Hand-over note after the customer visit

The customer supplies small builders of camera aircraft. It wants a bare folding hexacopter frame, 650 class, with landing gear. Each builder adds motors, electronics, battery and camera, so common parts must fit. Volume is 3,000 a year.

**Flight**
- Six motors on a 650 mm circle, 12 inch propellers.
- Motors up to 33 mm across, M3 patterns 16 x 19 and 19 x 25 mm. Each gives at most 20 N thrust and 0.4 N m torque. Rotor axes stay within 1.5° at full thrust.
- The pilot must see which end is the front.

**Transport**
- Propellers off, it folds without tools into a case 800 x 400 x 320 mm inside.
- An open arm holds against 15 N sideways at the motor, and one finger frees it with 30 N at most.
- Arms stay folded when the bare frame is carried on its side.

**Camera**
- 1.5 kg, hanging 160 mm down, clear of the ground.
- Some camera mounts clamp to two 10 mm tubes at 60 mm centres. Others take four M3 screws on a 16.5 mm square.
- The camera shifts 30 mm each way for balance and is shielded from rotor vibration.

**Electronics**
- Two 36 mm square boards, M3 holes on a 30.5 mm square, each 15 mm high, plus a receiver held by 20 mm straps.
- Motor leads, 3 mm thick, need a protected way to the middle.

**Use**
- Outdoors, on wet grass.
- A rough landing puts 100 N upward and 30 N sideways on one side of the gear.
- A broken arm can be changed with hand tools.
- Frame mass 900 g at most.

**Cost and making**
- Works cost about 40 euros.
- We are a small model-aircraft maker. This volume pays for simple moulds but not for punching dies, and we have no fitters to adjust each frame.

# The design

## What the brief turns into

Six motors on a 650 mm circle stand 325 mm apart. A 12 inch propeller is 305 mm, so neighbours clear by 20 mm.

Three cases size the structure:
- Thrust: 20 N up at each motor.
- A knock: 15 N sideways at an open motor. This covers the 0.4 N m rotor torque many times over.
- A landing on one side: 100 N up and 30 N sideways.

## Getting a 608 mm frame into a 400 mm case

With 40 mm motor seats, a post at each seat's corners and two arms along x, the open frame measures 690 x 608 mm. Only the width is too great.

| Choice | Options | Result |
|---|---|---|
| Folding | Arms fold down | From a pivot 222 mm up, an arm reaching 283 + 20 mm ends 81 mm below the floor. Taller legs break the 320 mm limit. |
| | All six fold level | Two more latches, for length that the case already allows. |
| | **Four fold level, two stay fixed** | 690 x 350 mm, set by the side arms and the skids. |
| Open lock | Friction alone | Needs 15 x 0.283 = 4.2 N m, which takes about 2,100 N of squeeze at the pivot. |
| | Loose pin or thumbscrew | Gets lost in grass. |
| | **Sprung finger in a moulded clip** | Locks itself; one finger frees it. |
| Hub | 2 mm aluminium discs | 109 g each before windows. |
| | **2 mm phenolic laminate discs** | About 56 g each before windows, and insulating. |
| Arm tube | Carbon fibre | Saves about 14 g an arm, but the cost aim rules it out. |
| | **Aluminium** | 34 g an arm; the mass limit allows it. |

Each folding arm swings 60° to lie beside a side arm. The pivots lie 42 mm from the centre, so the motor axes of folded neighbours also lie 42 mm apart. That leaves only 0.2 mm between a mount's corner post and the next seat. An error of 0.1 mm at the arm's stop becomes 1 mm here, so they may touch. This stays open: the posts must move inward or the arms stop sooner. A wider pivot circle would push the latches outward and enlarge the hub.

## Arms: the leads set the diameter

The leads pass the 6 mm pivot sleeve inside the tube. A 12 x 1 tube leaves (10 − 6)/2 = 2 mm on each side, too little for a 3 mm lead. A 16 x 1 tube leaves 4 mm.

Beyond the clip, 253.5 mm of arm carries the thrust:
- Slope at the motor: 20 x 253.5² / (2 x 69,000 x 1,331) = 0.007 rad, or 0.4°.
- Nominal stress at the latch slot: 5,070 N mm / 112 mm³ = 45 MPa, against 276 MPa at yield. Fatigue at the slot's corners is still to be worked out.

The root is pressed down with 20 x 253.5 / 29.5 = 172 N, which flattens the pivot's spring by 0.2 mm and adds 0.4°. The give of hub plates, clip and mount comes on top.

## A pivot that needs no setting

Two M3 screws clamp a stainless sleeve between the plates, 22 mm apart, and the arm turns on its smooth outside. A root block gives the round tube flat pads. Under it, a disc spring squeezed to 0.55 mm presses with 135 N. With friction of 0.2, at about 5 mm radius on the upper pad and 3 mm under the spring's inner edge, that gives 135 x 0.2 x (5 + 3) = 216 N mm. A bare arm on its side needs about 80 N mm. A gap 0.1 mm wider still leaves 100 N, or 160 N mm.

The spring replaces a screw that someone would have to adjust on every arm.

## The latch

The clip stands 29.5 mm outboard of the pivot. Its back stops the opening arm, and its jaw bears on the upper plate. A tooth on its finger enters a slot under the tube and overlaps the slot's edge by 1 mm. At 15 N on the motor the tooth carries 15 x 283 / 29.5 = 144 N.

The finger's root lies above its tooth, so a pull on the arm draws the tooth in. The clip is acetal, because the finger must flex 4° at every release. The side arms have closed rings at the same place.

## Motor seats

A 40 mm disc with four slots takes both screw patterns, and its rim leaves 36.8 mm for the motor. A key in the collar enters a notch in the tube and keeps the seat level. A cap with two M2.5 screws closes a 0.2 mm gap, which sets the squeeze without a torque judgement.

## Camera rails and legs

Two 10 mm rails at 60 mm centres serve the clamp-on mounts directly. A sliding plate serves the screwed ones. Rubber grommets in four hangers separate the rails from the hub. At the front end of travel each rail sees 15 x (146 − 41.5) / 2 = 784 N mm, or 13.5 MPa.

The legs sit on the same rails. Each arch is two legs in one moulding, and both arches come from one mould, which serves the cost aim. Set screws lock them anywhere on the plain rails. The feet are open downward, so a landing presses the skid into the closed half. A cross rod ties the skids.

A landing on one skid, at worst with the 30 N pushing outward, turns the legs with 100 x 139 + 30 x 200 = 19,900 N mm. Over the 60 mm between the rails that is 332 N. With half of the 100 N on each rail, the near one is pushed up with 382 N and the far one pulled down with 282 N, or 141 N a hanger. A landing on one end can put more than the whole 282 N on one hanger, because the foam feet lie beyond the hangers.

## Pieces and how they are made

| Pieces | Material | Process, and what it asks |
|---|---|---|
| Hub plates, deck, top plate, payload plate | Phenolic laminate | Drilled and routed; flat outlines, no dies. Each hub plate in one set-up, so pivots and clips share a datum. |
| Arm tubes | Aluminium 6061-T6 | Sawn; pivot hole, slot and notch cut in one set-up; anodised. |
| Rails, skids, cross rod | Aluminium 6061-T6 | Sawn, chamfered, anodised. |
| Root blocks, arm clips | Acetal | Moulded; these stretch or spring. |
| Arm rings, mounts, caps, hangers, clamps, tees | PA6-GF30 | Moulded; slides form the bores and screw holes that cross the draw. |
| Arches | PA6-GF30 | Moulded flat, then drilled and reamed in one jig. |
| Front markers | HDPE | Yellow heat-shrink, cut. |
| Skid caps; foam sleeves | TPE; foam | Moulded; cut from extruded tube. |

Pivot sleeves, disc springs, spacers, standoffs, grommets, inserts, nuts and screws are bought.

## Leads and boards

Leads enter at the motor, run inside the tube and leave over a rounded lip between the plates. Plugs pass while the arm is off its sleeve. One board sits on each hub plate, around a 30 mm centre hole. The deck and top plate stand above on 20 mm standoffs, turned 8°, with slots for straps.

## Assembly and repair

1. Build the six arms.
2. Screw sleeves, spacers, clips and hangers to the lower plate.
3. Add springs and arms, then the upper plate, deck and top plate.
4. Build the legs, set the hub on them and push the rails through.
5. Lock the set screws and slide on the payload plate.

A folding arm comes out alone after its two pivot screws. The deck covers the upper one, so the deck comes off first. A side arm also needs the upper plate off. I accept that for a simpler hub.

## Check against the brief

| Target | Verdict |
|---|---|
| 650 mm circle, 12 inch propellers | Met; 20 mm between propellers |
| Motor size and patterns | Met; 36.8 mm free, both patterns |
| Axes within 1.5° | Not shown; 0.8° before the give of hub plates, clip and mount, which must be calculated, then tested |
| Front visible | Met; two yellow 144 mm sleeves |
| Case 800 x 400 x 320, no tools | Met; 690 x 350 x 280.4 |
| 15 N sideways | To be tested; about 45 MPa estimated in the finger |
| Release at 30 N | To be tested; 13 to 27 N estimated |
| Stays folded on its side | Met bare, by calculation. A 70 g motor adds 190 N mm; the total of 270 is more than the friction can hold. |
| Camera 160 mm tall | Met; 183 mm under the lowest bolt end |
| Camera 1.5 kg | Rails met, 13.5 of 276 MPa. The plate has one bolt a side and may tilt about 1° under an off-centre camera: to be tested. |
| Both camera mountings | Met |
| Shift of 30 mm | Met; 34 forward, 35.5 back |
| Vibration | To be tested, after the grommets' stiffness is checked against rotor speed |
| Boards, straps, leads | Met; 20 mm of height or more, 4 mm beside the sleeve |
| Landing loads | Not shown; work out the arch flanges and the pulled hangers in damp nylon, then test |
| Wet grass | Not met; the steel screws and nuts rust and must become stainless. Routed laminate edges take up some damp: to be tested |
| Arm change with hand tools | Met |
| 900 g | Met on the estimate of 720 g; to be weighed |
| 40 euros | Not costed; parts, labour and ten moulds need prices before release. Served by aluminium tube, routed plates, one arch mould and six identical mounts. |
| No adjusting | Springs and closed gaps set the pivots and mounts. Not shown for the latch: its tolerances must fit the 0.2 mm that its wings give |

design.py (build123d, millimetres) builds the pieces and their assembly, and ends with product, the parts list, where each made piece names the folder of its shop programs. Its other words: bodies: what moves as one, the first standing still; joins: how the copies of a body hold; joints: a tree, each at 0 in the pose drawn; after: joints that move first; holds_by: the pair that keeps a setting, or hand, or load; flexible: thin and springy; stops: copies that meet at the end of a range; order: each copy with the way it comes from, and how far; show: about six seconds of the product at work; comes_out: pulls right out; limbs: a latch, tab or flap that bends as part of its piece; carries: the load of its use; yearly: how many are made in a year; spec: the ratings, loads, sizes and flows of such a product; tools: tool points with their payload. Part 1 of 2:

FILE: design.py
"""Folding hexacopter frame, 650 class, drawn folded. x runs along the folded arms, the nose points to -y."""

import math

from build123d import *


# General
PLATE_T = 1.5
M3_HOLE, M25_HOLE = 3.2, 2.7
PILOT = 1.7  # for 2.2 mm tapping screws
DRAFT = 1
LEAD_IN = 0.3
SLIP, SNUG, PIN_PLAY = 0.2, 0.1, 0.05  # play in a loose and a close moulded fit, and in a reamed hole
CLINCH_HOLE = 4.2  # for M3 press-in nuts

# Hub plates
HUB_D, HUB_T, HUB_GAP, LOWER_Z = 160, 2, 22, 209
UPPER_Z = LOWER_Z + HUB_T + HUB_GAP
ARM_Z = UPPER_Z - HUB_GAP / 2
HUB_BORE = 30  # way for the power and signal leads
UPPER_WINDOW, LOWER_WINDOW = (16, 55), (15, 55.5)  # diameter, and distance from the centre
ARROW_TIP = 73
UPPER_ARROW = (35, 45, 3.5)  # width, base, corner
LOWER_ARROW = (28, 50, 3.5)  # leaves broad webs round the hangers
TIE_HOLE, TIE_OFFSET = 5.5, 9.5
SPARE_X, SPARE_Y = 44, 33
UPPER_SPARE, NOSE_SPARE_Y = (51.5, 17), 32
BOARD_PITCH = 45  # the 45 mm M3 square of the deck's standoffs
BOARD_R = BOARD_PITCH / math.sqrt(2)
CONTROLLER_PITCH = 30.5  # the M3 square of 36 mm flight controllers and distribution boards, square to the nose

# Arms: the heading when open, and the way that the arm swings to get there (0: it is fixed)
ARMS = [(0, 0), (60, 1), (120, -1), (180, 0), (240, 1), (300, -1)]
FOLD = 60
MOTOR_R, PIVOT_R = 325, 42
ARM_L = MOTOR_R - PIVOT_R
TUBE_D, TUBE_WALL = 16, 1
TUBE_TAIL = 6.5  # behind the pivot
CATCH_SLOT = (9.5, 6, 1.5)  # length, width and corner of the slot under the tube that the latch enters
NOTCH_W, NOTCH_L = 3, 3  # under the tube's outer end, for the motor mount's key
BAND_L, BAND_D = 144, 16.6
BAND_BORE = 15.7  # what the sleeve would shrink to without the tube in it

# Pivot: the arm turns on a sleeve that is screwed fast between the plates
PIVOT_HOLE, SLEEVE_D, SLEEVE_EDGE = 3.1, 6, 0.2
WASHER_D, WASHER_BORE, WASHER_T, WASHER_FREE = 12.5, 6.2, 0.35, 0.8  # a disc spring DIN 2093 C 12.5
WASHER_GAP = 0.55  # squeezes it to 135 N; 0.1 more or less gives 100 or 155 N
ROOT_D, ROOT_NOSE, ROOT_EDGE, ROOT_PAD_D = 19, 7.5, 1, 13
ROOT_SOCKET = (TUBE_D + SNUG, TUBE_D + 2 * SLIP)  # at its floor and at its mouth
ROOT_RIBS, ROOT_GRIP = 6, 0.1  # flat crush ribs in the socket, and how much tighter they are than the tube
BUSH_T, BUSH_BORE, BUSH_ROUND = 1.2, 13, 0.5  # the lip that stops the tube and keeps leads off its edge

# Arm clip and arm ring, measured from the open arm's axis: y toward the back, z up
CLIP_R, CLIP_SCREWS, CLIP_HOLE = 71.5, (10.8, 15.8), 2.4
CLIP_W, CLIP_BACK, CLIP_JAW, CLIP_LEAD, CLIP_CORNER = 14, 2.5, 6, 1.5, 1.5
CLIP_WING, CLIP_GIVE = 1.2, 0.2  # the tips of the back's two sprung wings, and how far they give to let the tooth past the slot's edge
CLIP_BOSS_D, CLIP_PILOT_L = 4.5, 7
CLIP_WEB, CLIP_HEM = 3, -3.5  # the web behind the back, and the height at which both end above the latch
CLIP_POST_Y, CLIP_POST_D = 26.5, 5.5
CLIP_TAPER_Y, CLIP_TAIL_W = 15, 9  # the clip narrows to stay inside the rim
SOLE_Y, SOLE_T, SOLE_W = 10, 1.3, 7
PEG_D, PEG_L, CLIP_PEGS, RING_PEGS = 3, 1.8, (12.5, 19.5), (-3.5, 3.5)  # in the lower plate
RING_FLAT = 6  # half the width of the ring's flats
RING_WINDOW = (5, 6, 1)  # width, height, corner

# Latch: the clip's spring finger. Its root lies above its tooth, so that a pull on the arm draws the tooth in.
FINGER_TIP, FINGER_ROOT, FINGER_WALL, FINGER_ROUND = -0.5, 23, 2.5, 0.6
TOOTH_Y = CATCH_SLOT[1] / 2 - PIN_PLAY
FINGER_TOP = [(FINGER_TIP, -8.1), (1, -8.1), (TOOTH_Y, -7.55), (9, -6.3), (FINGER_ROOT, -5.4)]
FINGER_UNDER = [(FINGER_TIP, -9.1), (TOOTH_Y, -9.5), (9, -8.3), (FINGER_ROOT, -7)]
TOOTH_W, TOOTH_Z, TOOTH_LAND = 6, -6.4, 1
FINGER_SWING = 4  # degrees, to let go
FINGER_TWIST = 3  # degrees, when it is pressed on one ledge; its heel is bevelled to suit

# Spacers: one fore, one aft, and four that are the stops of the folded arms
SPACER_AF, SPACER_Y, STOP_X = 5, 76, 50.5
STOP_Y = PIVOT_R * math.sin(math.radians(FOLD)) - TUBE_D / 2 - SPACER_AF / 2
SPACERS = [(0, -SPACER_Y), (0, SPACER_Y), (STOP_X, STOP_Y), (-STOP_X, STOP_Y), (-STOP_X, -STOP_Y), (STOP_X, -STOP_Y)]

# Motor mount, measured from the rotor axis and the tube axis
SEAT_D, SEAT_T, SEAT_Z, SEAT_BORE = 40, 3, -11.5, 10
MOTOR_SLOT = (8, 12.5)  # takes the 16 x 19 and 19 x 25 M3 patterns of outrunner motors
POST_R, POST_D, POST_H, POST_HOLE = 21, 4.4, 12.5, 1.7
POST_HOLE_L = 5
COLLAR_FRONT, COLLAR_BACK, COLLAR_D, COLLAR_BORE = -22, -47, 20.5, TUBE_D + SNUG
COLLAR_DROP = -SNUG / 2  # the bore lies low, so that the cap squeezes the tube against its crown
FLANGE_W, FLANGE_T, FLANGE_TOP = 32, 2, (4, 9.3)
GUSSET_T, GUSSET_H, GUSSET_RISE = 2, 11, 5
RIM_T, RIM_LOW, RIM_HIGH = 1.6, 0.5, 6  # the seat's rim, and its height at the outer and the inner posts
EAR_X, EAR_Y, EAR_D, EAR_T = -42, 12, 8.4, 4.5
CAP_L, CAP_PLAY = 9.5, 0.5
CAP_GAP = 0.2  # the screws close it, which sets the squeeze and stops the ears from bending further
CAP_EAR_Z = -7
NUT_POCKET_AF, NUT_POCKET = 5.1, 3
PIP_D, PIP_H = 3, 1.2
POCKET_X, POCKET_Y, POCKET, POCKET_H = -29.5, 7, (11, 3.4), 4
TUBE_L = TUBE_TAIL + ARM_L + COLLAR_FRONT

# Decks
STACK_TURN, STANDOFF_L, STANDOFF_AF = 8, 20, 6
STANDOFF_STUD, SPACER_THREAD = 6, 8
DECK_Z = UPPER_Z + HUB_T + STANDOFF_L
TOP_Z = DECK_Z + PLATE_T + STANDOFF_L
DECK_D, DECK_BORE = 108, 11
DECK_SLOT, DECK_SLOT_R = (28, 8), 22.5
STRAP_SLOTS, STRAP_SLOT_R, STRAP_SLOT_W, STRAP_SLOT_ARC = 6, 43, 6, 30
TOP_W, TOP_CORNER, TOP_SLOT, TOP_SLOT_PITCH = 53, 2, (36, 7.5), 14.5

# Rails: 10 mm tubes at 60 mm centres, as camera mounts take them
RAIL_D, RAIL_WALL, RAIL_X, RAIL_Z, RAIL_FRONT, RAIL_L = 10, 1, 30, 200, -150, 270
HANGER_Y, HANGER_T, HANGER_SCREW, HANGER_PAD, HANGER_PAD_H = 41.5, 3, 20, 7, 4
HANGER_SHOULDER, HANGER_CHIN = 15, (8, -5)  # the web from the pads to the ring
HANGER_H = LOWER_Z - RAIL_Z
GROMMET_D, GROMMET_GROOVE, GROMMET_BORE, GROMMET_LIP, GROMMET_ROUND = 16, 14, 9.5, 1.5, 1

# Payload plate and clamps
PAYLOAD_Y, PAYLOAD, PAYLOAD_T, PAYLOAD_CORNER = -112, (111, 33), 2.5, 3
PAYLOAD_WINDOW_D, PAYLOAD_WINDOW_X, PAYLOAD_PITCH, PAYLOAD_SLOT_END = 17, 21, 16.5, 50
CLAMP_D, CLAMP_W, CLAMP_SCREW, CLAMP_BOSS_D = 15, 8, 9, 7
CLAMP_FOOT, CLAMP_TOP, CLAMP_EAR, CLAMP_EAR_W = 8, 8, 4, 6
CLAMP_BORE, CLAMP_SLIT = 10.15, 1.8
PAYLOAD_Z = RAIL_Z - CLAMP_FOOT - PAYLOAD_T

# Skids
SKID_D, SKID_X, SKID_L = 6, 139, 346
FOAM_D, FOAM_L, FOAM_Y = 24, 75, 63
SKID_WALL, FOAM_BORE, TIP_BORE = 1, 5, 5.6
SKID_Z = FOAM_D / 2
TIP_D, TIP_L, TIP_END, TIP_ROUND = 8.8, 20, 2, 3.2
EYE_D, LIP_REACH, LIP_FLARE, LIP_T = 10, 5.4, 0.7, 1.5
EYE_SEAT, EYE_MOUTH, EYE_PRELOAD = 5.95, 5, 0.1  # the two barbs of an eye stay sprung against the skid
TEE_W, TEE_D, TEE_L = 12, 9.5, 21
TEE_SOCKET, TEE_FLOOR = 6.5, 5
CROSS_L = 2 * (SKID_X - TEE_FLOOR)

# Arch: half its outline, as (x, z) points that tangent arcs join
ARCH_Y, ARCH_W, FOOT_W = 55, 10, 14
ANKLE = [(3.6, 3), (1.9, 11)]
ARCH_OUTER = [(141.5, 16), (139.5, 66), (122, 122), (106, 151), (101, 158), (35, 208)]
ARCH_INNER = [(0, 187), (30, 184), (66, 168), (113, 121), (135, 65), (137, 16)]
ARCH_HUB_D, ARCH_FLANGE, ARCH_RIB, ARCH_CORNER = 15.5, 3.5, 2.6, 3.5
ARCH_BORE = 10.1  # slides on the rail
ARCH_HUB_L = 2 * (ARCH_Y - HANGER_Y - HANGER_T / 2 - GROMMET_LIP)
LOCK_OFFSET, LOCK_BOSS_W, LOCK_SEAT = 7, 7.5, 9.5  # the boss of the set screw that locks each hub on its rail
LOCK_D, LOCK_L, INSERT_D, INSERT_L = 2.5, 6, 3.5, 4
LOCK_Y = ARCH_Y - LOCK_OFFSET
FLUTE, FLUTE_W, FLUTE_WEB = [(121.5, 115), (131.5, 92), (137, 66)], 1.8, 3
HUB_WEB, HUB_SLOT, HUB_SLOT_Z, HUB_SLOT_TILT = 12, (8, 3), 188.3, -11  # the web under each hub, and the slot that cores it
KNEE_RIB, KNEE_DROP = (97, 147.5), [(119, 119.5, 1.2), (103, 143, 3.6)]


# ---------------------------------------------------------------- plates


def clip_side(swing):
    """The side of the open arm on which the back of its clip stands."""
    return swing or -1


def beside_arm(heading, swing, offsets):
    """Places on a hub plate across an open arm at its clip, measured toward the clip's back."""
    return [Rot(0, 0, heading) * Pos(CLIP_R, clip_side(swing) * y) for y in offsets]


def hub_outline(round_window, triangle):
    """What the two hub plates have in common."""
    with BuildSketch() as plate:
        Circle(HUB_D / 2)
        Circle(HUB_BORE / 2, mode=Mode.SUBTRACT)
        with PolarLocations(round_window[1], len(ARMS)):
            Circle(round_window[0] / 2, mode=Mode.SUBTRACT)
        with PolarLocations(0, 2):
            add(triangle, mode=Mode.SUBTRACT)
        with PolarLocations(PIVOT_R, len(ARMS)):
            Circle(PIVOT_HOLE / 2, mode=Mode.SUBTRACT)
        for heading, swing in ARMS:
            with Locations(beside_arm(heading, swing, [-TIE_OFFSET])):
                Circle(TIE_HOLE / 2, mode=Mode.SUBTRACT)  # for the owner's cable ties
        with Locations(SPACERS):
            Circle(M3_HOLE / 2, mode=Mode.SUBTRACT)
        with GridLocations(2 * SPARE_X, 2 * SPARE_Y, 2, 2):
            Circle(M3_HOLE / 2, mode=Mode.SUBTRACT)
        with GridLocations(CONTROLLER_PITCH, CONTROLLER_PITCH, 2, 2):
            Circle(M3_HOLE / 2, mode=Mode.SUBTRACT)
    return plate.sketch


def arrow(width, base, corner):
    """The triangular window that points along the line of flight."""
    with BuildSketch() as window:
        Polygon((-width / 2, -base), (0, -ARROW_TIP), (width / 2, -base), align=None)
        fillet(window.vertices(), corner)
    return window.sketch


def make_lower_plate():
    with BuildPart() as plate:
        with BuildSketch():
            add(hub_outline(LOWER_WINDOW, arrow(*LOWER_ARROW)))
            for heading, swing in ARMS:
                with Locations(beside_arm(heading, swing, [CLIP_POST_Y] if swing else CLIP_SCREWS)):
                    Circle(CLIP_HOLE / 2, mode=Mode.SUBTRACT)
                with Locations(beside_arm(heading, swing, CLIP_PEGS if swing else RING_PEGS)):
                    Circle((PEG_D + SNUG) / 2, mode=Mode.SUBTRACT)
            with GridLocations(2 * RAIL_X, 2 * HANGER_Y, 2, 2), GridLocations(2 * HANGER_SCREW, 0, 2, 1):
                Circle(CLINCH_HOLE / 2, mode=Mode.SUBTRACT)  # for the rail hangers' nuts
        extrude(amount=HUB_T)
    return plate.part


def make_upper_plate():
    with BuildPart() as plate:
        with BuildSketch():
            add(hub_outline(UPPER_WINDOW, arrow(*UPPER_ARROW)))
            for heading, swing in ARMS:
                with Locations(beside_arm(heading, swing, CLIP_SCREWS)):
                    Circle(CLIP_HOLE / 2, mode=Mode.SUBTRACT)
            with GridLocations(2 * UPPER_SPARE[0], 2 * UPPER_SPARE[1], 2, 2):
                Circle(M3_HOLE / 2, mode=Mode.SUBTRACT)
            with GridLocations(0, 2 * NOSE_SPARE_Y, 1, 2):
                Circle(M3_HOLE / 2, mode=Mode.SUBTRACT)
            with PolarLocations(BOARD_R, 4, 45 + STACK_TURN):
                Circle(CLINCH_HOLE / 2, mode=Mode.SUBTRACT)  # for the standoffs' nuts
        extrude(amount=HUB_T)
    return plate.part


def make_deck():
    with BuildPart() as deck:
        with BuildSketch():
            Circle(DECK_D / 2)
            Circle(DECK_BORE / 2, mode=Mode.SUBTRACT)
            with PolarLocations(DECK_SLOT_R, 4):
                SlotOverall(*DECK_SLOT, rotation=90, mode=Mode.SUBTRACT)
            with PolarLocations(0, STRAP_SLOTS):
                SlotArc(Edge.make_circle(STRAP_SLOT_R, start_angle=90 - STRAP_SLOT_ARC / 2, end_angle=90 + STRAP_SLOT_ARC / 2), STRAP_SLOT_W, mode=Mode.SUBTRACT)
            with GridLocations(BOARD_PITCH, BOARD_PITCH, 2, 2):
                Circle(M3_HOLE / 2, mode=Mode.SUBTRACT)
        extrude(amount=PLATE_T)
    return deck.part


def make_top_plate():
    with BuildPart() as plate:
        with BuildSketch():
            RectangleRounded(TOP_W, TOP_W, TOP_CORNER)
            with GridLocations(TOP_SLOT_PITCH, 0, 3, 1):
                SlotOverall(*TOP_SLOT, rotation=90, mode=Mode.SUBTRACT)
            with GridLocations(BOARD_PITCH, BOARD_PITCH, 2, 2):
                Circle(M3_HOLE / 2, mode=Mode.SUBTRACT)
        extrude(amount=PLATE_T)
    return plate.part


def make_payload_plate():
    bolt_x = RAIL_X + CLAMP_SCREW
    with BuildPart() as plate:
        with BuildSketch():
            RectangleRounded(*PAYLOAD, PAYLOAD_CORNER)
            with GridLocations(2 * PAYLOAD_WINDOW_X, 0, 2, 1):
                Circle(PAYLOAD_WINDOW_D / 2, mode=Mode.SUBTRACT)
            with GridLocations(PAYLOAD_PITCH, PAYLOAD_PITCH, 2, 2):
                Circle(M3_HOLE / 2, mode=Mode.SUBTRACT)
            with GridLocations(bolt_x + PAYLOAD_SLOT_END, 0, 2, 1):
                SlotCenterToCenter(PAYLOAD_SLOT_END - bolt_x, M3_HOLE, mode=Mode.SUBTRACT)
        extrude(amount=PAYLOAD_T)
    return plate.part


# ---------------------------------------------------------------- arms


def make_arm_tube():
    """Origin on the pivot, x outward."""
    with BuildPart() as arm:
        with BuildSketch(Plane.YZ.offset(-TUBE_TAIL)):
            Circle(TUBE_D / 2)
            Circle(TUBE_D / 2 - TUBE_WALL, mode=Mode.SUBTRACT)
        extrude(amount=TUBE_L)
        chamfer(arm.edges().filter_by(GeomType.CIRCLE), LEAD_IN)
        Cylinder((SLEEVE_D + PIN_PLAY) / 2, 2 * TUBE_D, mode=Mode.SUBTRACT)
        with BuildSketch():
            with Locations((ARM_L + EAR_X, 0)):
                Circle((PIP_D + SLIP) / 2)  # takes the pip of the mount cap
            with Locations((CLIP_R - PIVOT_R, 0)):
                RectangleRounded(*CATCH_SLOT)
            with Locations((ARM_L + COLLAR_FRONT, 0)):
                SlotOverall(2 * NOTCH_L, NOTCH_W)
        extrude(amount=-TUBE_D, mode=Mode.SUBTRACT)
    return arm.part


def rims(part, d):
    """The round edges of that diameter."""
    return part.edges().filter_by(GeomType.CIRCLE).filter_by(lambda e: abs(2 * e.radius - d) < 0.01)


def tube(outside, bore, length, edge=0):
    """A length of tube along z from 0, with its outer edges broken."""
    with BuildPart() as piece:
        with BuildSketch():
            Circle(outside / 2)
            Circle(bore / 2, mode=Mode.SUBTRACT)
        extrude(amount=length)
        if edge:
            chamfer(piece.edges().filter_by(GeomType.CIRCLE).group_by(SortBy.RADIUS)[-1], edge)
    return piece.part


def make_marker_sleeve():
    """Heat-shrink tube that marks a front arm."""
    return tube(BAND_D, BAND_BORE, BAND_L)


def make_root_block():
    # Pushed on the tube's inner end up to its lip. The upper pad bears on the plate, the lower one on the disc spring
    depth, (floor, mouth) = ROOT_NOSE + TUBE_TAIL, ROOT_SOCKET
    with BuildPart() as block:
        with BuildSketch(Plane.YZ.offset(ROOT_NOSE)):
            Circle(ROOT_D / 2)
        extrude(amount=-depth - BUSH_T)
        chamfer(block.edges().filter_by(GeomType.CIRCLE).sort_by(Axis.X)[0], ROOT_EDGE)
        for height in (HUB_GAP / 2, WASHER_GAP - HUB_GAP / 2):
            with BuildSketch():
                Circle(ROOT_PAD_D / 2)
            extrude(amount=height, taper=DRAFT)
        with Locations(Plane.YZ.offset(ROOT_NOSE)):
            Cone(floor / 2, mouth / 2, depth, align=(Align.CENTER, Align.CENTER, Align.MAX), mode=Mode.SUBTRACT)
            add(funnel(mouth), mode=Mode.SUBTRACT)
            Hole(BUSH_BORE / 2)
        with BuildSketch(Plane.YZ.offset(-TUBE_TAIL)):
            Circle(ROOT_D / 2 - ROOT_EDGE)
            RegularPolygon((TUBE_D - ROOT_GRIP) / 2, ROOT_RIBS, major_radius=False, rotation=90, mode=Mode.SUBTRACT)
        extrude(amount=depth - 1)
        Cylinder((SLEEVE_D + SNUG) / 2, HUB_GAP, mode=Mode.SUBTRACT)
        chamfer(rims(block, SLEEVE_D + SNUG), LEAD_IN)
        fillet(rims(block, BUSH_BORE), BUSH_ROUND)
    return block.part


def pegs(offsets):
    """The pegs that locate a clip or ring on the lower plate."""
    with BuildPart() as part:
        with BuildSketch(Plane.XY.offset(-HUB_GAP / 2)):
            with Locations([(0, y) for y in offsets]):
                Circle(PEG_D / 2)
        extrude(amount=-PEG_L)
        chamfer(part.edges().group_by(Axis.Z)[0], LEAD_IN)
    return part.part


def make_arm_clip():
    """Origin on the open tube's axis, back toward +y. The back is the arm's stop, and the jaw bears on the upper plate.
    The tube rides over the finger's tooth, which springs into its slot. The back's two wings give until it does, and then keep
    the tube up to the tooth. A fingertip on the ledge beside the web lets it go."""
    r, h = TUBE_D / 2, HUB_GAP / 2
    back, wall = r + CLIP_BACK, FINGER_ROOT + FINGER_WALL
    with BuildPart() as clip:
        # jaw and back; finger and the wall that it springs from
        with BuildSketch(Plane.YZ) as side:
            Polygon((r, r), (CLIP_LEAD - CLIP_JAW, r), (-CLIP_JAW, r + CLIP_LEAD), (-CLIP_JAW, h), (back, h), (back, CLIP_HEM), (r, CLIP_HEM), align=None)
            fillet(side.vertices().sort_by_distance((r, r, 0))[0], CLIP_CORNER)
            Polygon(*FINGER_TOP, (FINGER_ROOT, CLIP_HEM), (wall, CLIP_HEM), (wall, -h), (FINGER_ROOT, -h), *reversed(FINGER_UNDER), align=None)
            fillet([side.vertices().sort_by_distance((*root, 0))[0] for root in (FINGER_TOP[-1], FINGER_UNDER[-1])], FINGER_ROUND)
        extrude(amount=CLIP_W / 2, both=True)
        with BuildSketch():
            edge = [(CLIP_W / 2, -CLIP_JAW), (CLIP_W / 2, CLIP_TAPER_Y), (CLIP_TAIL_W / 2, wall)]
            Polygon(*edge, *[(-x, y) for x, y in reversed(edge)], align=None)
        extrude(amount=h, both=True, mode=Mode.INTERSECT)
        # the back tapers into two wings and is hollow: the tube meets their tips first, and its middle when they are flat
        with BuildSketch(Plane.XY.offset(CLIP_HEM)):
            Polygon((CLIP_BOSS_D / 2, back), (CLIP_W / 2, r + CLIP_WING), (CLIP_W / 2, back), align=None)
            mirror(about=Plane.YZ)
        extrude(amount=h - CLIP_HEM, mode=Mode.SUBTRACT)
        with BuildSketch(Plane.XY.offset(CLIP_HEM)):
            with BuildLine():
                ThreePointArc((-CLIP_W / 2, r), (0, r + CLIP_GIVE), (CLIP_W / 2, r))
                Line((CLIP_W / 2, r), (-CLIP_W / 2, r))
            make_face()
        extrude(amount=r - CLIP_CORNER - CLIP_HEM, mode=Mode.SUBTRACT)
        # tooth: square toward the back, a ramp toward the mouth
        with BuildSketch(Plane.YZ):
            Polygon(*FINGER_UNDER[:2], (TOOTH_Y, TOOTH_Z), (TOOTH_Y - TOOTH_LAND, TOOTH_Z), FINGER_TOP[0], align=None)
        extrude(amount=TOOTH_W / 2, both=True)
        # the heel's two bevels: the pressed finger meets the lower plate under its tooth, and not with a corner
        with Locations((0, *FINGER_UNDER[1])), Locations([Rot(-FINGER_SWING, way * FINGER_TWIST, 0) for way in (-1, 1)]):
            Box(2 * CLIP_W, SOLE_Y, SOLE_T, align=(Align.CENTER, Align.CENTER, Align.MAX), mode=Mode.SUBTRACT)
        # web, screw bosses, post and sole
        with BuildSketch(Plane.XY.offset(h)):
            with Locations((0, back)):
                Rectangle(CLIP_WEB, CLIP_POST_Y - back, align=(Align.CENTER, Align.MIN))
        extrude(amount=CLIP_HEM - h)
        with BuildSketch(Plane.XY.offset(h)):
            SlotCenterPoint((0, sum(CLIP_SCREWS) / 2), (0, CLIP_SCREWS[1]), CLIP_BOSS_D)
        extrude(amount=-CLIP_PILOT_L - 1)
        with Locations((0, CLIP_POST_Y)):
            Cylinder(CLIP_POST_D / 2, HUB_GAP)
        with Locations((0, SOLE_Y, -h)):
            Box(SOLE_W, FINGER_ROOT - SOLE_Y, SOLE_T, align=(Align.CENTER, Align.MIN, Align.MIN))
        add(pegs(CLIP_PEGS))
        with Locations([(0, y, h) for y in CLIP_SCREWS]):
            Hole(PILOT / 2, CLIP_PILOT_L)
        with Locations((0, CLIP_POST_Y, h)):
            Hole(PILOT / 2)
    return clip.part


def make_arm_ring():
    # Holds a side arm for good: closed all round the tube, pegged and screwed between the plates
    h, back = HUB_GAP / 2, TUBE_D / 2 + CLIP_BACK
    with BuildPart() as ring:
        with BuildSketch(Plane.YZ):
            Circle(back)
            Rectangle(2 * RING_FLAT, HUB_GAP)
        extrude(amount=CLIP_W / 2, both=True)
        with BuildSketch():
            SlotCenterPoint((0, CLIP_SCREWS[1] / 2), (0, CLIP_SCREWS[1]), CLIP_BOSS_D)
        extrude(amount=h, both=True)
        add(pegs(RING_PEGS))
        with BuildSketch(Plane.YZ):
            Circle((TUBE_D + SNUG) / 2)
            with Locations((back + RING_WINDOW[0] / 2, 0)):
                RectangleRounded(*RING_WINDOW)
        extrude(amount=CLIP_W, both=True, mode=Mode.SUBTRACT)
        chamfer(rims(ring, TUBE_D + SNUG), LEAD_IN)
        with Locations([(0, y, z * (h - CLIP_PILOT_L / 2)) for y in CLIP_SCREWS for z in (-1, 1)]):
            Cylinder(PILOT / 2, CLIP_PILOT_L, mode=Mode.SUBTRACT)
    return ring.part


def drafted(sketch, height):
    """The sketch raised from the parting plane z = 0, its walls leaning in by the draft."""
    with BuildPart() as half:
        extrude(sketch, height, dir=(0, 0, 1))
        draft(half.faces().filter_by(lambda f: abs(f.normal_at().Z) < 0.01), Plane.XY, DRAFT)
    return half.part


def funnel(d):
    """The lead-in of a bore of d whose mouth lies at z = 0 and looks up."""
    with BuildPart() as cone:
        Cone(d / 2 - LEAD_IN, d / 2 + LEAD_IN, 2 * LEAD_IN, align=(Align.CENTER, Align.CENTER, Align.MAX))
    return cone.part


def cap_recess():
    """The room under the motor mount's ears."""
    with BuildPart() as recess:
        with BuildSketch(Plane.XY.offset(SEAT_Z)):
            with Locations((COLLAR_BACK, 0)):
                Rectangle(2 * (CAP_L + CAP_PLAY), 2 * SEAT_D)
        extrude(amount=-SEAT_Z, taper=DRAFT)
    return recess.part


def gussets(post, collar, thickness):
    """The two walls that rise from the inner rim posts to the collar."""
    with BuildPart() as walls:
        with BuildSketch(Plane.XY.offset(SEAT_Z)):
            SlotArc(Edge.make_line(post, collar), thickness)
        extrude(amount=GUSSET_H + GUSSET_RISE, taper=DRAFT)
        split(bisect_by=Plane((post[0], 0, SEAT_Z + GUSSET_H), z_dir=(-GUSSET_RISE, 0, COLLAR_FRONT - post[0])))
        mirror(about=Plane.XZ)
    return walls.part


def seat_rim(post):
    """The rim on each side of the seat, which rises from the outer post to the inner one."""
    r, top, lean = SEAT_D / 2, SEAT_Z + SEAT_T, RIM_HIGH * math.tan(math.radians(DRAFT))
    with BuildPart() as rim:
        with BuildSketch(Plane.XZ.rotated((0, 0, 45))):
            Polygon((r - RIM_T, top), (r, top), (r - lean, top + RIM_HIGH), (r - RIM_T + lean, top + RIM_HIGH), align=None)
        revolve(axis=Axis.Z, revolution_arc=90)
        split(bisect_by=Plane((post, 0, top + RIM_LOW), z_dir=(RIM_LOW - RIM_HIGH, 0, -2 * post)))
        mirror(about=Plane.XZ)
    return rim.part


def make_motor_mount():
    """Origin where the rotor axis meets the tube axis, x outward."""
    r, lean = COLLAR_D / 2, -SEAT_Z * math.tan(math.radians(DRAFT))
    post = POST_R / math.sqrt(2)
    floor = Plane.XY.offset(SEAT_Z)
    mouth = Plane((COLLAR_BACK, 0, COLLAR_DROP), x_dir=(0, 1, 0), z_dir=(1, 0, 0))
    with BuildPart() as mount:
        # collar: round above the axis, square below, with two ears at its inner end
        with BuildSketch(Plane.YZ.offset(COLLAR_BACK)):
            with BuildLine():
                Polyline((-r, 0), (-r - lean, SEAT_Z), (r + lean, SEAT_Z), (r, 0))
                ThreePointArc((r, 0), (0, r), (-r, 0))
            make_face()
        extrude(amount=COLLAR_FRONT - COLLAR_BACK + 1)
        split(bisect_by=Plane((COLLAR_FRONT, 0, 0), z_dir=(-1, 0, -math.tan(math.radians(DRAFT)))))
        with BuildSketch():
            with Locations((EAR_X, 0)):
                SlotCenterToCenter(2 * EAR_Y, EAR_D, rotation=90)
        extrude(amount=EAR_T, taper=DRAFT)
        with BuildSketch(Plane.YZ.offset(COLLAR_BACK)):
            rib = [(FLANGE_W / 2, 0), (FLANGE_W / 2 - lean / 2, EAR_T), FLANGE_TOP]
            Polygon(*rib, *[(-y, z) for y, z in reversed(rib)], align=None)
        extrude(amount=FLANGE_T)
        add(cap_recess(), mode=Mode.SUBTRACT)
        # seat, rim, posts, and the two walls that brace the seat
        with BuildSketch(floor):
            Circle(SEAT_D / 2)
            Polygon((-post, post), (COLLAR_FRONT - 1, r - 1), (COLLAR_FRONT - 1, 1 - r), (-post, -post), align=None)
        extrude(amount=SEAT_T)
        add(seat_rim(post))
        with BuildSketch(floor):
            with PolarLocations(POST_R, 4, 45):
                Circle(POST_D / 2)
        extrude(amount=POST_H, taper=DRAFT)
        add(gussets((-post, post), (COLLAR_FRONT - 1, r - 1.2), GUSSET_T + 2 * lean))
        # holes and pockets
        with BuildSketch(mouth):
            Circle(COLLAR_BORE / 2)
        extrude(amount=COLLAR_FRONT - COLLAR_BACK + 1, mode=Mode.SUBTRACT)
        with Locations(mouth.reverse()):
            add(funnel(COLLAR_BORE), mode=Mode.SUBTRACT)
        with BuildSketch(Plane.XY.offset(TUBE_WALL - TUBE_D / 2)):
            with Locations((COLLAR_FRONT, 0)):
                SlotOverall(2 * NOTCH_L, NOTCH_W - PIN_PLAY)  # the key that stops the tube and keeps the seat level
            split(bisect_by=Plane((COLLAR_FRONT, 0, 0), z_dir=(-1, 0, 0)))
        extrude(amount=-2 * TUBE_WALL)
        with BuildSketch(floor):
            Circle(SEAT_BORE / 2)
            with PolarLocations(sum(MOTOR_SLOT) / 2, 4):
                SlotCenterToCenter(MOTOR_SLOT[1] - MOTOR_SLOT[0], M3_HOLE)
        extrude(amount=SEAT_T, mode=Mode.SUBTRACT)
        with Locations((EAR_X, 0, 0)), GridLocations(0, 2 * EAR_Y, 1, 2):
            Cylinder(M25_HOLE / 2, 2 * EAR_T, mode=Mode.SUBTRACT)
        with Locations((0, 0, SEAT_Z + POST_H)), PolarLocations(POST_R, 4, 45):
            Hole(POST_HOLE / 2, POST_HOLE_L)
        with BuildSketch(floor):
            with Locations((POCKET_X, 0)), GridLocations(0, 2 * POCKET_Y, 1, 2):
                SlotOverall(*POCKET)
        extrude(amount=POCKET_H, taper=DRAFT, mode=Mode.SUBTRACT)
    return mount.part


def make_mount_cap():
    """The lower half of the collar's clamp, in the motor mount's coordinates. It holds the two nuts."""
    with BuildSketch() as plan:
        with Locations((COLLAR_BACK, 0)):
            Rectangle(CAP_L, 2 * EAR_Y, align=(Align.MIN, Align.CENTER))
            Rectangle(FLANGE_T, FLANGE_W, align=(Align.MIN, Align.CENTER))
        with Locations((EAR_X, 0)), GridLocations(0, 2 * EAR_Y, 1, 2):
            Circle(EAR_D / 2)
    with BuildPart() as cap:
        with Locations(Plane.XY.offset(-CAP_GAP).rotated((180, 0, 0))):
            add(drafted(plan.sketch, COLLAR_D / 2))
        with BuildSketch(Plane.YZ.offset(COLLAR_BACK - 1)):
            Circle(COLLAR_D / 2)
            Rectangle(SEAT_D, -2 * CAP_EAR_Z)
            Circle(TUBE_D / 2, mode=Mode.SUBTRACT)
        extrude(amount=CAP_L + 2, mode=Mode.INTERSECT)
        with BuildSketch(Plane.XY.offset(PIP_H - TUBE_D / 2)):
            with Locations((EAR_X, 0)):
                Circle(PIP_D / 2)  # keeps the mount from sliding off
        extrude(amount=-PIP_H - 1)
        chamfer(rims(cap, PIP_D).sort_by(Axis.Z)[-1], LEAD_IN)
        with Locations((EAR_X, 0, 0)), GridLocations(0, 2 * EAR_Y, 1, 2):
            Hole(M25_HOLE / 2)
        with BuildSketch(Plane.XY.offset(CAP_EAR_Z)):
            with Locations((EAR_X, 0)), GridLocations(0, 2 * EAR_Y, 1, 2):
                RegularPolygon(NUT_POCKET_AF / 2 + NUT_POCKET * math.tan(math.radians(DRAFT)), 6, major_radius=False)
        extrude(amount=NUT_POCKET, taper=DRAFT, mode=Mode.SUBTRACT)
    return cap.part


# ---------------------------------------------------------------- rails and payload


def make_rail():
    return tube(RAIL_D, RAIL_D - 2 * RAIL_WALL, RAIL_L, LEAD_IN)


def make_rail_hanger():
    # Origin on the rail's axis; holds a grommet under the lower plate
    pad_z = HANGER_H - HANGER_PAD_H
    web = [HANGER_CHIN, (HANGER_SHOULDER, pad_z), (HANGER_SCREW, pad_z), (HANGER_SCREW, HANGER_H)]
    with BuildPart() as hanger:
        with BuildSketch(Plane.XZ):
            Circle(HANGER_H)
            Polygon(*[(-x, z) for x, z in reversed(web)], *web, align=None)
            Circle(GROMMET_GROOVE / 2, mode=Mode.SUBTRACT)
        extrude(amount=HANGER_T / 2, both=True)
        with BuildSketch(Plane.XY.offset(pad_z)):
            with GridLocations(2 * HANGER_SCREW, 0, 2, 1):
                Circle(HANGER_PAD / 2)
        extrude(amount=HANGER_PAD_H)
        with Locations((0, 0, HANGER_H)), GridLocations(2 * HANGER_SCREW, 0, 2, 1):
            Hole(M3_HOLE / 2)
    return hanger.part


def make_payload_clamp():
    """Origin on the rail's axis: the post for the plate at +x, the slit and its pinch screw at -x."""
    with BuildPart() as clamp:
        with BuildSketch(Plane.XZ):
            Circle(CLAMP_D / 2)
        extrude(amount=CLAMP_W / 2, both=True, taper=DRAFT)
        with BuildSketch(Plane.XY.offset(-CLAMP_FOOT)):
            with Locations((CLAMP_SCREW, 0)):
                Circle(CLAMP_BOSS_D / 2)
        extrude(amount=CLAMP_FOOT + CLAMP_TOP)
        with BuildSketch():
            SlotCenterPoint((-CLAMP_D / 2, 0), (-CLAMP_SCREW, 0), CLAMP_EAR_W)
        extrude(amount=CLAMP_EAR, both=True)
        Cylinder(CLAMP_BORE / 2, CLAMP_W, rotation=(90, 0, 0), mode=Mode.SUBTRACT)
        chamfer(rims(clamp, CLAMP_BORE), LEAD_IN)
        Box(CLAMP_D, CLAMP_W, CLAMP_SLIT, align=(Align.MAX, Align.CENTER, Align.CENTER), mode=Mode.SUBTRACT)
        with Locations((CLAMP_SCREW, 0, CLAMP_TOP)):
            Hole(M3_HOLE / 2)
        with Locations((-CLAMP_SCREW, 0, CLAMP_EAR)):
            Hole(M25_HOLE / 2)
    return clamp.part


# ---------------------------------------------------------------- landing gear


def eye_body():
    """The outside of an open eye for a skid, with its two lips toward -y."""
    neck, lip = EYE_MOUTH / 2 + LIP_T, EYE_MOUTH / 2 + LIP_FLARE + LIP_T
    with BuildSketch() as eye:
        Circle(EYE_D / 2)
        Polygon((-neck, -SKID_D / 2), (-lip, -LIP_REACH), (lip, -LIP_REACH), (neck, -SKID_D / 2), align=None)
    return eye.sketch


def eye_opening():
    """The eye's half-round seat, the two barbs past the skid's centre, and the flared mouth."""
    r, throat, barb = EYE_SEAT / 2, EYE_MOUTH / 2, SKID_D / 2 - EYE_PRELOAD
    side = [(r, 0), (throat, -math.sqrt(barb**2 - throat**2)), (throat, -SKID_D / 2), (throat + LIP_FLARE, -LIP_REACH)]
    with BuildSketch() as opening:
        with BuildLine():
            Polyline(*[(-x, y) for x, y in side], *reversed(side))
            ThreePointArc((r, 0), (0, r), (-r, 0))
        make_face()
    return opening.sketch


def arch_outline():
    """One leg with half the bridge, seen along the skids."""
    with BuildSketch() as outline:
        with BuildLine():
            for points, way in ((ARCH_OUTER, (0, 1)), (ARCH_INNER, (1, 0))):
                for start, end in zip(points, points[1:]):
                    way = TangentArc(start, end, tangent=way) % 1
            Polyline(ARCH_OUTER[-1], (0, ARCH_OUTER[-1][1]), ARCH_INNER[0])
            Line(ARCH_INNER[-1], ARCH_OUTER[0])
        make_face()
    return outline.sketch


def arch_windows():
    """Two windows between the flanges, on either side of the rail's hub, a slot under it, and a teardrop below the knee."""
    with BuildSketch() as windows:
        add(arch_outline())
        mirror(about=Plane.YZ)
        split(bisect_by=Plane((0, KNEE_DROP[0][1], 0), z_dir=(0, 1, 0)))
        offset(amount=-ARCH_FLANGE, kind=Kind.INTERSECTION)
        split(bisect_by=Plane.YZ.offset(ARCH_RIB / 2))
        split(bisect_by=Plane((*KNEE_RIB, 0), z_dir=(-1, 1, 0)))
        with Locations((RAIL_X, RAIL_Z)):
            Rectangle(ARCH_RIB, 3 * ARCH_HUB_D, mode=Mode.SUBTRACT)
            Rectangle(HUB_WEB, 2 * ARCH_HUB_D, align=(Align.CENTER, Align.MAX), mode=Mode.SUBTRACT)
            Circle(RAIL_D / 2 + ARCH_RIB + LEAD_IN, mode=Mode.SUBTRACT)
        offset(amount=-ARCH_CORNER, kind=Kind.INTERSECTION)
        offset(amount=ARCH_CORNER)
        add(teardrop(*KNEE_DROP))
        with Locations((RAIL_X, HUB_SLOT_Z)):
            SlotOverall(*HUB_SLOT, rotation=HUB_SLOT_TILT)
    return windows.sketch


def teardrop(small, large):
    """Two circles (x, y, radius) and what lies between them."""
    a, b = Vector(*small[:2]), Vector(*large[:2])
    way = (b - a).normalized()
    turn = math.degrees(math.acos((small[2] - large[2]) / (b - a).length))
    left, right = (way.rotate(Axis.Z, side * turn) for side in (1, -1))
    with BuildSketch() as drop:
        with BuildLine():
            ThreePointArc(a + left * small[2], a - way * small[2], a + right * small[2])
            Line(a + right * small[2], b + right * large[2])
            ThreePointArc(b + right * large[2], b + way * large[2], b + left * large[2])
            Line(b + left * large[2], a + left * small[2])
        make_face()
    return drop.sketch


def make_arch():
    """A pair of legs, lying in the xy plane with the floor at y = 0; +z faces the middle of the frame."""
    with BuildPart() as arch:
        extrude(arch_outline(), ARCH_W / 2, dir=(0, 0, 1))
        extrude(arch_windows(), ARCH_W / 2, dir=(0, 0, 1), mode=Mode.SUBTRACT)
        draft(arch.faces().filter_by(lambda f: abs(f.normal_at().Z) < 0.01 and f.center().X > 0.1), Plane.XY, DRAFT)
        with BuildSketch(Plane.XY.offset(ARCH_W / 2)):
            SlotArc(Edge.make_three_point_arc(*FLUTE), FLUTE_W)  # cores out the shin
        extrude(amount=(FLUTE_WEB - ARCH_W) / 2, taper=DRAFT, mode=Mode.SUBTRACT)
        with BuildSketch():
            with Locations((RAIL_X, RAIL_Z)):
                Circle(ARCH_HUB_D / 2)
        extrude(amount=ARCH_HUB_L / 2, taper=DRAFT)
        with BuildSketch(mode=Mode.PRIVATE) as foot:
            with Locations((SKID_X, SKID_Z)):
                add(eye_body())
                Polygon(*ANKLE, *[(-x, y) for x, y in reversed(ANKLE)], align=None)
        add(drafted(foot.sketch, FOOT_W / 2))
        with BuildSketch():
            with Locations((SKID_X, SKID_Z)):
                add(eye_opening())
        extrude(amount=FOOT_W / 2, mode=Mode.SUBTRACT)
        with Locations((SKID_X, SKID_Z, FOOT_W / 2)):
            add(funnel(SKID_D), mode=Mode.SUBTRACT)
        with Locations((RAIL_X, RAIL_Z, ARCH_HUB_L / 2)):
            CounterSinkHole(ARCH_BORE / 2, RAIL_D / 2 + LEAD_IN, ARCH_HUB_L, 90)
        mirror(about=Plane.XY)
        with BuildSketch(Plane.XY.offset(ARCH_W / 2)):
            with Locations((RAIL_X, RAIL_Z - LOCK_SEAT)):
                Rectangle(LOCK_BOSS_W, LOCK_SEAT - RAIL_D / 2 - 1, align=(Align.CENTER, Align.MIN))
        extrude(amount=(ARCH_HUB_L - ARCH_W) / 2)
        with Locations(Plane((RAIL_X, RAIL_Z - LOCK_SEAT, LOCK_OFFSET), z_dir=(0, -1, 0))):
            Hole(INSERT_D / 2, LOCK_SEAT)
        mirror(about=Plane.YZ)
    return arch.part


def make_skid():
    return tube(SKID_D, SKID_D - 2 * SKID_WALL, SKID_L, LEAD_IN)


def make_cross_rod():
    return tube(SKID_D, SKID_D - 2 * SKID_WALL, CROSS_L, LEAD_IN)


def make_tee():
    """Origin on the skid's axis, which runs along z; the socket for the cross rod points to +y."""
    with BuildPart() as tee:
        add(drafted(eye_body(), TEE_W / 2))
        with Locations((0, 0, TEE_W / 2)):
            add(funnel(SKID_D), mode=Mode.SUBTRACT)
        mirror(about=Plane.XY)
        with BuildSketch(Plane.XZ):
            Circle(TEE_D / 2)
        extrude(amount=-TEE_L)
        extrude(eye_opening(), TEE_W / 2, both=True, mode=Mode.SUBTRACT)
        with BuildSketch(Plane.XZ.offset(-TEE_L)):
            Circle(TEE_SOCKET / 2)
        extrude(amount=TEE_L - TEE_FLOOR, taper=DRAFT / 2, mode=Mode.SUBTRACT)
        chamfer(tee.faces().sort_by(Axis.Y)[-1].inner_wires().edges(), LEAD_IN)
    return tee.part


def make_foam_sleeve():
    return tube(FOAM_D, FOAM_BORE, FOAM_L)


def make_skid_cap():
    """Open at z = 0, domed at its tip."""
    with BuildPart() as cap:
        with BuildSketch():
            Circle(TIP_D / 2)
        extrude(amount=TIP_L, taper=DRAFT / 2)
        fillet(cap.edges().sort_by(Axis.Z)[-1], TIP_ROUND)
        with Locations(Plane.XY.reverse()):
            CounterSinkHole(TIP_BORE / 2, SKID_D / 2 + LEAD_IN, TIP_L - TIP_END, 90)
    return cap.part


# ---------------------------------------------------------------- bought parts


def screw(d, length, head_d, head_h, crown, drive):
    """The head bears on z = 0. crown: the radius of its top edge; drive: the size of its hexagon socket, or 0 for a cross recess."""
    with BuildPart() as part:
        Cylinder(head_d / 2, head_h, align=(Align.CENTER, Align.CENTER, Align.MIN))
        fillet(part.edges().sort_by(Axis.Z)[-1], crown)
        Cylinder(d / 2, length, align=(Align.CENTER, Align.CENTER, Align.MAX))
        chamfer(part.edges().sort_by(Axis.Z)[0], 0.12 * d)
        with BuildSketch(Plane.XY.offset(head_h)):
            if drive:
                RegularPolygon(drive / 2, 6, major_radius=False)
            else:
                Rectangle(0.9 * d, 0.25 * d)
                Rectangle(0.25 * d, 0.9 * d)
        extrude(amount=-0.55 * head_h, mode=Mode.SUBTRACT)
    return part.part


def lock_nut(d, across, hexagon_h, height):
    """A nylon-insert nut standing on z = 0."""
    with BuildPart() as nut:
        with BuildSketch():
            RegularPolygon(across / 2, 6, major_radius=False)
        extrude(amount=hexagon_h)
        Cylinder(0.47 * across, height, align=(Align.CENTER, Align.CENTER, Align.MIN))
        fillet(nut.edges().sort_by(Axis.Z)[-1], 0.5)
        Cylinder(d / 2, 2 * height, mode=Mode.SUBTRACT)
    return nut.part


def hex_spacer(across, length, stud=0):
    """An M3 spacer standing on z = 0: tapped at both ends, or with a stud below."""
    with BuildPart() as spacer:
        with BuildSketch():
            RegularPolygon(across / 2, 6, major_radius=False)
        extrude(amount=length)
        with Locations((0, 0, length)):
            Hole(1.5, SPACER_THREAD)
        if stud:
            Cylinder(1.5, stud, align=(Align.CENTER, Align.CENTER, Align.MAX))
        else:
            Cylinder(1.5, 2 * SPACER_THREAD, mode=Mode.SUBTRACT)
    return spacer.part


def make_pivot_sleeve():
    # A round M3 standoff, tapped at both ends
    with BuildPart() as sleeve:
        with BuildSketch():
            Circle(SLEEVE_D / 2)
        extrude(amount=HUB_GAP)
        chamfer(sleeve.edges().filter_by(GeomType.CIRCLE), SLEEVE_EDGE)
        with Locations(Plane.XY.reverse(), Plane.XY.offset(HUB_GAP)):
            Hole(1.5, SPACER_THREAD)
    return sleeve.part


def make_screw_m3():
    return screw(3, 8, 5.7, 1.65, 1.4, 2)


def make_payload_bolt():
    return screw(3, 25, 5.7, 1.65, 1.4, 2)


def make_spacer_screw():
    return screw(3, 6, 5.7, 1.65, 1.4, 2)


def make_nylon_screw():
    return screw(3, 8, 5.6, 2.4, 1.3, 0)


def make_pinch_screw():
    return screw(2.5, 12, 4.7, 1.4, 1.1, 1.5)


def make_tapping_screw():
    return screw(2.2, 8, 4.2, 1.8, 0.8, 0)


def make_lock_screw():
    # A set screw, from its socket at z = 0 down
    with BuildPart() as part:
        Cylinder(LOCK_D / 2, LOCK_L, align=(Align.CENTER, Align.CENTER, Align.MAX))
        chamfer(part.edges().sort_by(Axis.Z)[0], 0.12 * LOCK_D)
        with BuildSketch():
            RegularPolygon(0.65, 6, major_radius=False)
        extrude(amount=-2, mode=Mode.SUBTRACT)
    return part.part


def make_lock_insert():
    # A heat-set insert, from z = 0 down
    with BuildPart() as insert:
        Cylinder(INSERT_D / 2, INSERT_L, align=(Align.CENTER, Align.CENTER, Align.MAX))
        Hole(LOCK_D / 2)
    return insert.part


def make_clinch_nut():
    # An M3 press-in nut: its body stands on z = 0, its shank is in the plate
    with BuildPart() as nut:
        Cylinder(3.15, 1.5, align=(Align.CENTER, Align.CENTER, Align.MIN))
        Cylinder(CLINCH_HOLE / 2, 0.9, align=(Align.CENTER, Align.CENTER, Align.MAX))
        Hole(1.5)
    return nut.part


def make_nut_m3():
    return lock_nut(3, 5.5, 2.4, 4)


def make_nut_m25():
    return lock_nut(2.5, 5, 2, 2.75)


def make_pivot_washer():
    # A disc spring, drawn free: its inner edge stands on z = 0, its rim presses the root block
    inner, outer = WASHER_BORE / 2, WASHER_D / 2
    with BuildPart() as washer:
        with BuildSketch(Plane.XZ):
            Polygon((inner, 0), (outer, WASHER_FREE - WASHER_T), (outer, WASHER_FREE), (inner, WASHER_T), align=None)
        revolve(axis=Axis.Z)
    return washer.part


def make_brass_spacer():
    return hex_spacer(SPACER_AF, HUB_GAP)


def make_standoff():
    return hex_spacer(STANDOFF_AF, STANDOFF_L, STANDOFF_STUD)


def make_grommet():
    # Along z, centred on its groove
    with BuildPart() as grommet:
        Cylinder(GROMMET_D / 2, HANGER_T + 2 * GROMMET_LIP)
        fillet(grommet.edges().filter_by(GeomType.CIRCLE), GROMMET_ROUND)
        with BuildSketch():
            Circle(GROMMET_D)
            Circle(GROMMET_GROOVE / 2, mode=Mode.SUBTRACT)
        extrude(amount=HANGER_T / 2, both=True, mode=Mode.SUBTRACT)
        Hole(GROMMET_BORE / 2)
    return grommet.part

# ---------------------------------------------------------------- places

DOWN, ALONG_X, ALONG_Y = Rot(180, 0, 0), Rot(0, 90, 0), Rot(-90, 0, 0)
SIDES = (-1, 1)
PIVOTS = [Rot(0, 0, heading) * Pos(PIVOT_R, 0, ARM_Z) * Rot(0, 0, -swing * FOLD) for heading, swing in ARMS]
MOUNTS = [pivot * Pos(ARM_L, 0, 0) for pivot in PIVOTS]
EARS = [mount * Pos(EAR_X, side * EAR_Y, 0) for mount in MOUNTS for side in SIDES]
SEATS = [Rot(0, 0, heading) * Pos(CLIP_R, 0, ARM_Z) * Rot(0, 0, 90 - 90 * clip_side(swing)) for heading, swing in ARMS]
CLIPS = [seat for seat, (_, swing) in zip(SEATS, ARMS) if swing]
RINGS = [seat for seat, (_, swing) in zip(SEATS, ARMS) if not swing]
LOWER_BOSSES = [clip * Pos(0, CLIP_POST_Y, 0) for clip in CLIPS] + [ring * Pos(0, y, 0) for ring in RINGS for y in CLIP_SCREWS]
UPPER_BOSSES = [seat * Pos(0, y, 0) for seat in SEATS for y in CLIP_SCREWS]
POSTS = [Pos(x, y, ARM_Z) for x, y in SPACERS]
OVER, UNDER = Pos(0, 0, HUB_GAP / 2 + HUB_T), DOWN * Pos(0, 0, HUB_GAP / 2 + HUB_T)
STACK = Rot(0, 0, STACK_TURN)
CORNERS = [STACK * Pos(x * BOARD_PITCH / 2, y * BOARD_PITCH / 2, 0) for x in SIDES for y in SIDES]
HANGERS = [Pos(x * RAIL_X, y * HANGER_Y, RAIL_Z) for x in SIDES for y in SIDES]
HANGER_PADS = [hanger * Pos(side * HANGER_SCREW, 0, HANGER_H) for hanger in HANGERS for side in SIDES]
CLAMPS = [Pos(x * RAIL_X, PAYLOAD_Y, RAIL_Z) * Rot(0, 0, 90 - 90 * x) for x in SIDES]
LOCKS = [Pos(x * RAIL_X, y * LOCK_Y, RAIL_Z) * DOWN for x in SIDES for y in SIDES]
SKID_ENDS = [Pos(x * SKID_X, 0, SKID_Z) * Rot(-90 * y, 0, 0) for x in SIDES for y in SIDES]

if __name__ == "__main__":
    arm_tube, root_block, pivot_sleeve, marker_sleeve = make_arm_tube(), make_root_block(), make_pivot_sleeve(), make_marker_sleeve()
    motor_mount, mount_cap, arm_clip, arm_ring = make_motor_mount(), make_mount_cap(), make_arm_clip(), make_arm_ring()
    rail, rail_hanger, grommet, payload_clamp = make_rail(), make_rail_hanger(), make_grommet(), make_payload_clamp()
    arch, skid, tee, foam_sleeve, skid_cap = make_arch(), make_skid(), make_tee(), make_foam_sleeve(), make_skid_cap()
    brass_spacer, standoff, pivot_washer = make_brass_spacer(), make_standoff(), make_pivot_washer()
    nut_m3, nut_m25, clinch_nut, lock_insert = make_nut_m3(), make_nut_m25(), make_clinch_nut(), make_lock_insert()
    tapping_screw, spacer_screw, nylon_screw, screw_m3 = make_tapping_screw(), make_spacer_screw(), make_nylon_screw(), make_screw_m3()
    pinch_screw, payload_bolt, lock_screw = make_pinch_screw(), make_payload_bolt(), make_lock_screw()
    assembly = Compound(children=[
        Pos(0, 0, LOWER_Z) * make_lower_plate(),  # Lower plate-1
        Pos(0, 0, UPPER_Z) * make_upper_plate(),  # Upper plate-1
        *[post * Pos(0, 0, -HUB_GAP / 2) * brass_spacer for post in POSTS],  # Brass spacer
        *[post * side * spacer_screw for side in (UNDER, OVER) for post in POSTS],  # Spacer screw
        *[clip * arm_clip for clip in CLIPS],  # Arm clip
        *[ring * arm_ring for ring in RINGS],  # Arm ring
        *[boss * UNDER * tapping_screw for boss in LOWER_BOSSES],  # Clip screw
        *[boss * OVER * tapping_screw for boss in UPPER_BOSSES],  # Clip screw
        *[pivot * arm_tube for pivot in PIVOTS],  # Arm tube
        *[pivot * root_block for pivot in PIVOTS],  # Root block
        *[pivot * Pos(0, 0, -HUB_GAP / 2) * pivot_sleeve for pivot in PIVOTS],  # Pivot sleeve
        *[pivot * Pos(0, 0, -HUB_GAP / 2) * pivot_washer for pivot in PIVOTS],  # Pivot washer
        *[pivot * side * screw_m3 for side in (UNDER, OVER) for pivot in PIVOTS],  # Pivot bolt
        *[mount * Pos(COLLAR_BACK - BAND_L, 0, 0) * ALONG_X * marker_sleeve for mount in MOUNTS[4:]],  # Marker sleeve
        *[mount * motor_mount for mount in MOUNTS],  # Motor mount
        *[mount * mount_cap for mount in MOUNTS],  # Mount cap
        *[ear * Pos(0, 0, EAR_T) * pinch_screw for ear in EARS],  # Mount screw
        *[ear * Pos(0, 0, CAP_EAR_Z + NUT_POCKET) * DOWN * nut_m25 for ear in EARS],  # Mount nut
        *[corner * Pos(0, 0, UPPER_Z + HUB_T) * standoff for corner in CORNERS],  # Lower standoff
        *[corner * Pos(0, 0, UPPER_Z) * DOWN * clinch_nut for corner in CORNERS],  # Standoff nut
        STACK * Pos(0, 0, DECK_Z) * make_deck(),  # Deck-1
        *[corner * Pos(0, 0, DECK_Z + PLATE_T) * standoff for corner in CORNERS],  # Upper standoff
        STACK * Pos(0, 0, TOP_Z) * make_top_plate(),  # Top plate-1
        *[corner * Pos(0, 0, TOP_Z + PLATE_T) * nylon_screw for corner in CORNERS],  # Nylon screw
        *[hanger * rail_hanger for hanger in HANGERS],  # Rail hanger
        *[hanger * ALONG_Y * grommet for hanger in HANGERS],  # Grommet
        *[pad * Pos(0, 0, -HANGER_PAD_H) * DOWN * screw_m3 for pad in HANGER_PADS],  # Hanger screw
        *[pad * Pos(0, 0, HUB_T) * clinch_nut for pad in HANGER_PADS],  # Hanger nut
        *[Pos(x * RAIL_X, RAIL_FRONT, RAIL_Z) * ALONG_Y * rail for x in SIDES],  # Rail
        Pos(0, PAYLOAD_Y, PAYLOAD_Z) * make_payload_plate(),  # Payload plate-1
        *[clamp * payload_clamp for clamp in CLAMPS],  # Payload clamp
        *[clamp * Pos(CLAMP_SCREW, 0, CLAMP_TOP) * payload_bolt for clamp in CLAMPS],  # Payload bolt
        *[clamp * Pos(CLAMP_SCREW, 0, -CLAMP_FOOT - PAYLOAD_T) * DOWN * nut_m3 for clamp in CLAMPS],  # Payload nut
        *[clamp * Pos(-CLAMP_SCREW, 0, CLAMP_EAR) * pinch_screw for clamp in CLAMPS],  # Pinch screw
        *[clamp * Pos(-CLAMP_SCREW, 0, -CLAMP_EAR) * DOWN * Rot(0, 0, 90) * nut_m25 for clamp in CLAMPS],  # Pinch nut
        *[Rot(0, 0, 90 - 90 * y) * Pos(0, ARCH_Y, 0) * Rot(90, 0, 0) * arch for y in SIDES],  # Arch
        *[lock * Pos(0, 0, LOCK_SEAT) * lock_insert for lock in LOCKS],  # Lock insert
        *[lock * Pos(0, 0, RAIL_D / 2 + LOCK_L) * lock_screw for lock in LOCKS],  # Lock screw
        *[Pos(x * SKID_X, -SKID_L / 2, SKID_Z) * ALONG_Y * skid for x in SIDES],  # Skid
        *[Pos(x * SKID_X, 0, SKID_Z) * ALONG_Y * Rot(0, 0, 90 * x) * tee for x in SIDES],  # Tee
        Pos(-CROSS_L / 2, 0, SKID_Z) * ALONG_X * make_cross_rod(),  # Cross rod-1
        *[end * Pos(0, 0, FOAM_Y) * foam_sleeve for end in SKID_ENDS],  # Foam sleeve
        *[end * Pos(0, 0, SKID_L / 2 + TIP_END - TIP_L) * skid_cap for end in SKID_ENDS],  # Skid cap
    ])


def copies(name, *numbers):
    return [f"{name}-{n}" for n in numbers]


def upto(name, last, first=1):
    return copies(name, *range(first, last + 1))


def made(folder, material, finish):
    return {"folder": folder, "material": material, "finish": finish}


def tapped(*spans):
    return [{"male": False, "d": 3, "pitch": 0.5, "from": [0, 0, a], "to": [0, 0, b]} for a, b in spans]


def put(names, way, travel):
    return {"put": names, "from": list(way), "travel": travel}


def outward(n):
    return list(PIVOTS[n - 1].x_axis.direction)


def inward(n):
    return list(-PIVOTS[n - 1].x_axis.direction)


UP, BELOW, FORE, AFT = (0, 0, 1), (0, 0, -1), (0, -1, 0), (0, 1, 0)
FOLDS = {"right rear": 2, "left rear": 3, "left front": 5, "right front": 6}
RINGED, CLIPPED, MARKED = {1: 1, 4: 2}, {2: 1, 3: 2, 5: 3, 6: 4}, {5: 1, 6: 2}  # each arm's ring, clip and yellow sleeve
FOLD_STOPS = {2: 3, 3: 4, 5: 5, 6: 6}
PAYLOAD_TRAVEL = [RAIL_FRONT + CLAMP_W / 2 - PAYLOAD_Y, -ARCH_Y - ARCH_W / 2 - PAYLOAD[1] / 2 - PAYLOAD_Y]


def arm_steps(n):
    return {"group": f"arm {n}", "steps": [
        {"put": [f"Arm tube-{n}"]},
        *([put([f"Marker sleeve-{MARKED[n]}"], outward(n), BAND_L + 30)] if n in MARKED else []),
        *([put([f"Arm ring-{RINGED[n]}"], inward(n), 50)] if n in RINGED else []),
        put([f"Root block-{n}"], inward(n), 20),
        put([f"Motor mount-{n}"], outward(n), 30),
        put([f"Mount cap-{n}"], BELOW, 15),
        put(copies("Mount screw", 2 * n - 1, 2 * n), UP, 22),
        put(copies("Mount nut", 2 * n - 1, 2 * n), BELOW, 12),
    ]}


def arm_copies(n):
    return [name for step in arm_steps(n)["steps"] for name in step["put"]]


def latch(name, k):
    """The finger of clip k, which bends down about its root."""
    clip, root = CLIPS[k - 1], Pos(0, FINGER_ROOT - FINGER_ROUND, (FINGER_TOP[-1][1] + FINGER_UNDER[-1][1]) / 2)
    box = [[-CLIP_W, -CLIP_JAW, SOLE_T + SNUG - HUB_GAP / 2], [CLIP_W, root.position.Y, CLIP_HEM - 1]]
    return {"name": f"{name} finger", "of": f"Arm clip-{k}", "box": box, "at": list((clip * root).position), "axis": list(clip.x_axis.direction), "range": [0, FINGER_SWING]}


def every(joint, value):
    return {f"{name} {joint}": value for name in FOLDS}


LAMINATE = "phenolic laminate"
NYLON, ALUMINIUM = "PA6-GF30", "aluminium 6061-T6"
PLATE_LOOK, NYLON_LOOK, TUBE_LOOK, SCREW_LOOK = "#34333b plastic", "#39393e plastic", "#303036 anodised", "blackened steel"
STANDOFF = {"bought": "nylon hex standoff M3 x 20 + 6, male-female", "material": "PA6", "finish": "white plastic", "grams": 0.7,
            "threads": tapped((STANDOFF_L, STANDOFF_L - SPACER_THREAD)) + [{"male": True, "d": 3, "pitch": 0.5, "from": [0, 0, 0], "to": [0, 0, -STANDOFF_STUD]}]}

# The frame is sold bare: it has no supply, drives or cables. The open tubes and the plates' centre holes are the ways for the owner's leads.
product = {
    "name": "Folding hexacopter frame 650",
    "yearly": 3000,
    "pieces": {
        "Lower plate": made("lower_plate", LAMINATE, PLATE_LOOK),
        "Upper plate": made("upper_plate", LAMINATE, PLATE_LOOK),
        "Deck": made("deck", LAMINATE, PLATE_LOOK),
        "Top plate": made("top_plate", LAMINATE, PLATE_LOOK),
        "Payload plate": made("payload_plate", LAMINATE, PLATE_LOOK),
        "Arm tube": made("arm_tube", ALUMINIUM, TUBE_LOOK),
        "Marker sleeve": {**made("marker_sleeve", "HDPE", "#e2c83c plastic"), "flexible": True},
        "Root block": made("root_block", "acetal (POM)", NYLON_LOOK),  # unfilled, so that its thin ring stretches over the tube without splitting
        "Arm clip": made("arm_clip", "acetal (POM)", NYLON_LOOK),
        "Arm ring": made("arm_ring", NYLON, NYLON_LOOK),
        "Motor mount": made("motor_mount", NYLON, NYLON_LOOK),
        "Mount cap": made("mount_cap", NYLON, NYLON_LOOK),
        "Rail": made("rail", ALUMINIUM, TUBE_LOOK),
        "Rail hanger": made("rail_hanger", NYLON, NYLON_LOOK),
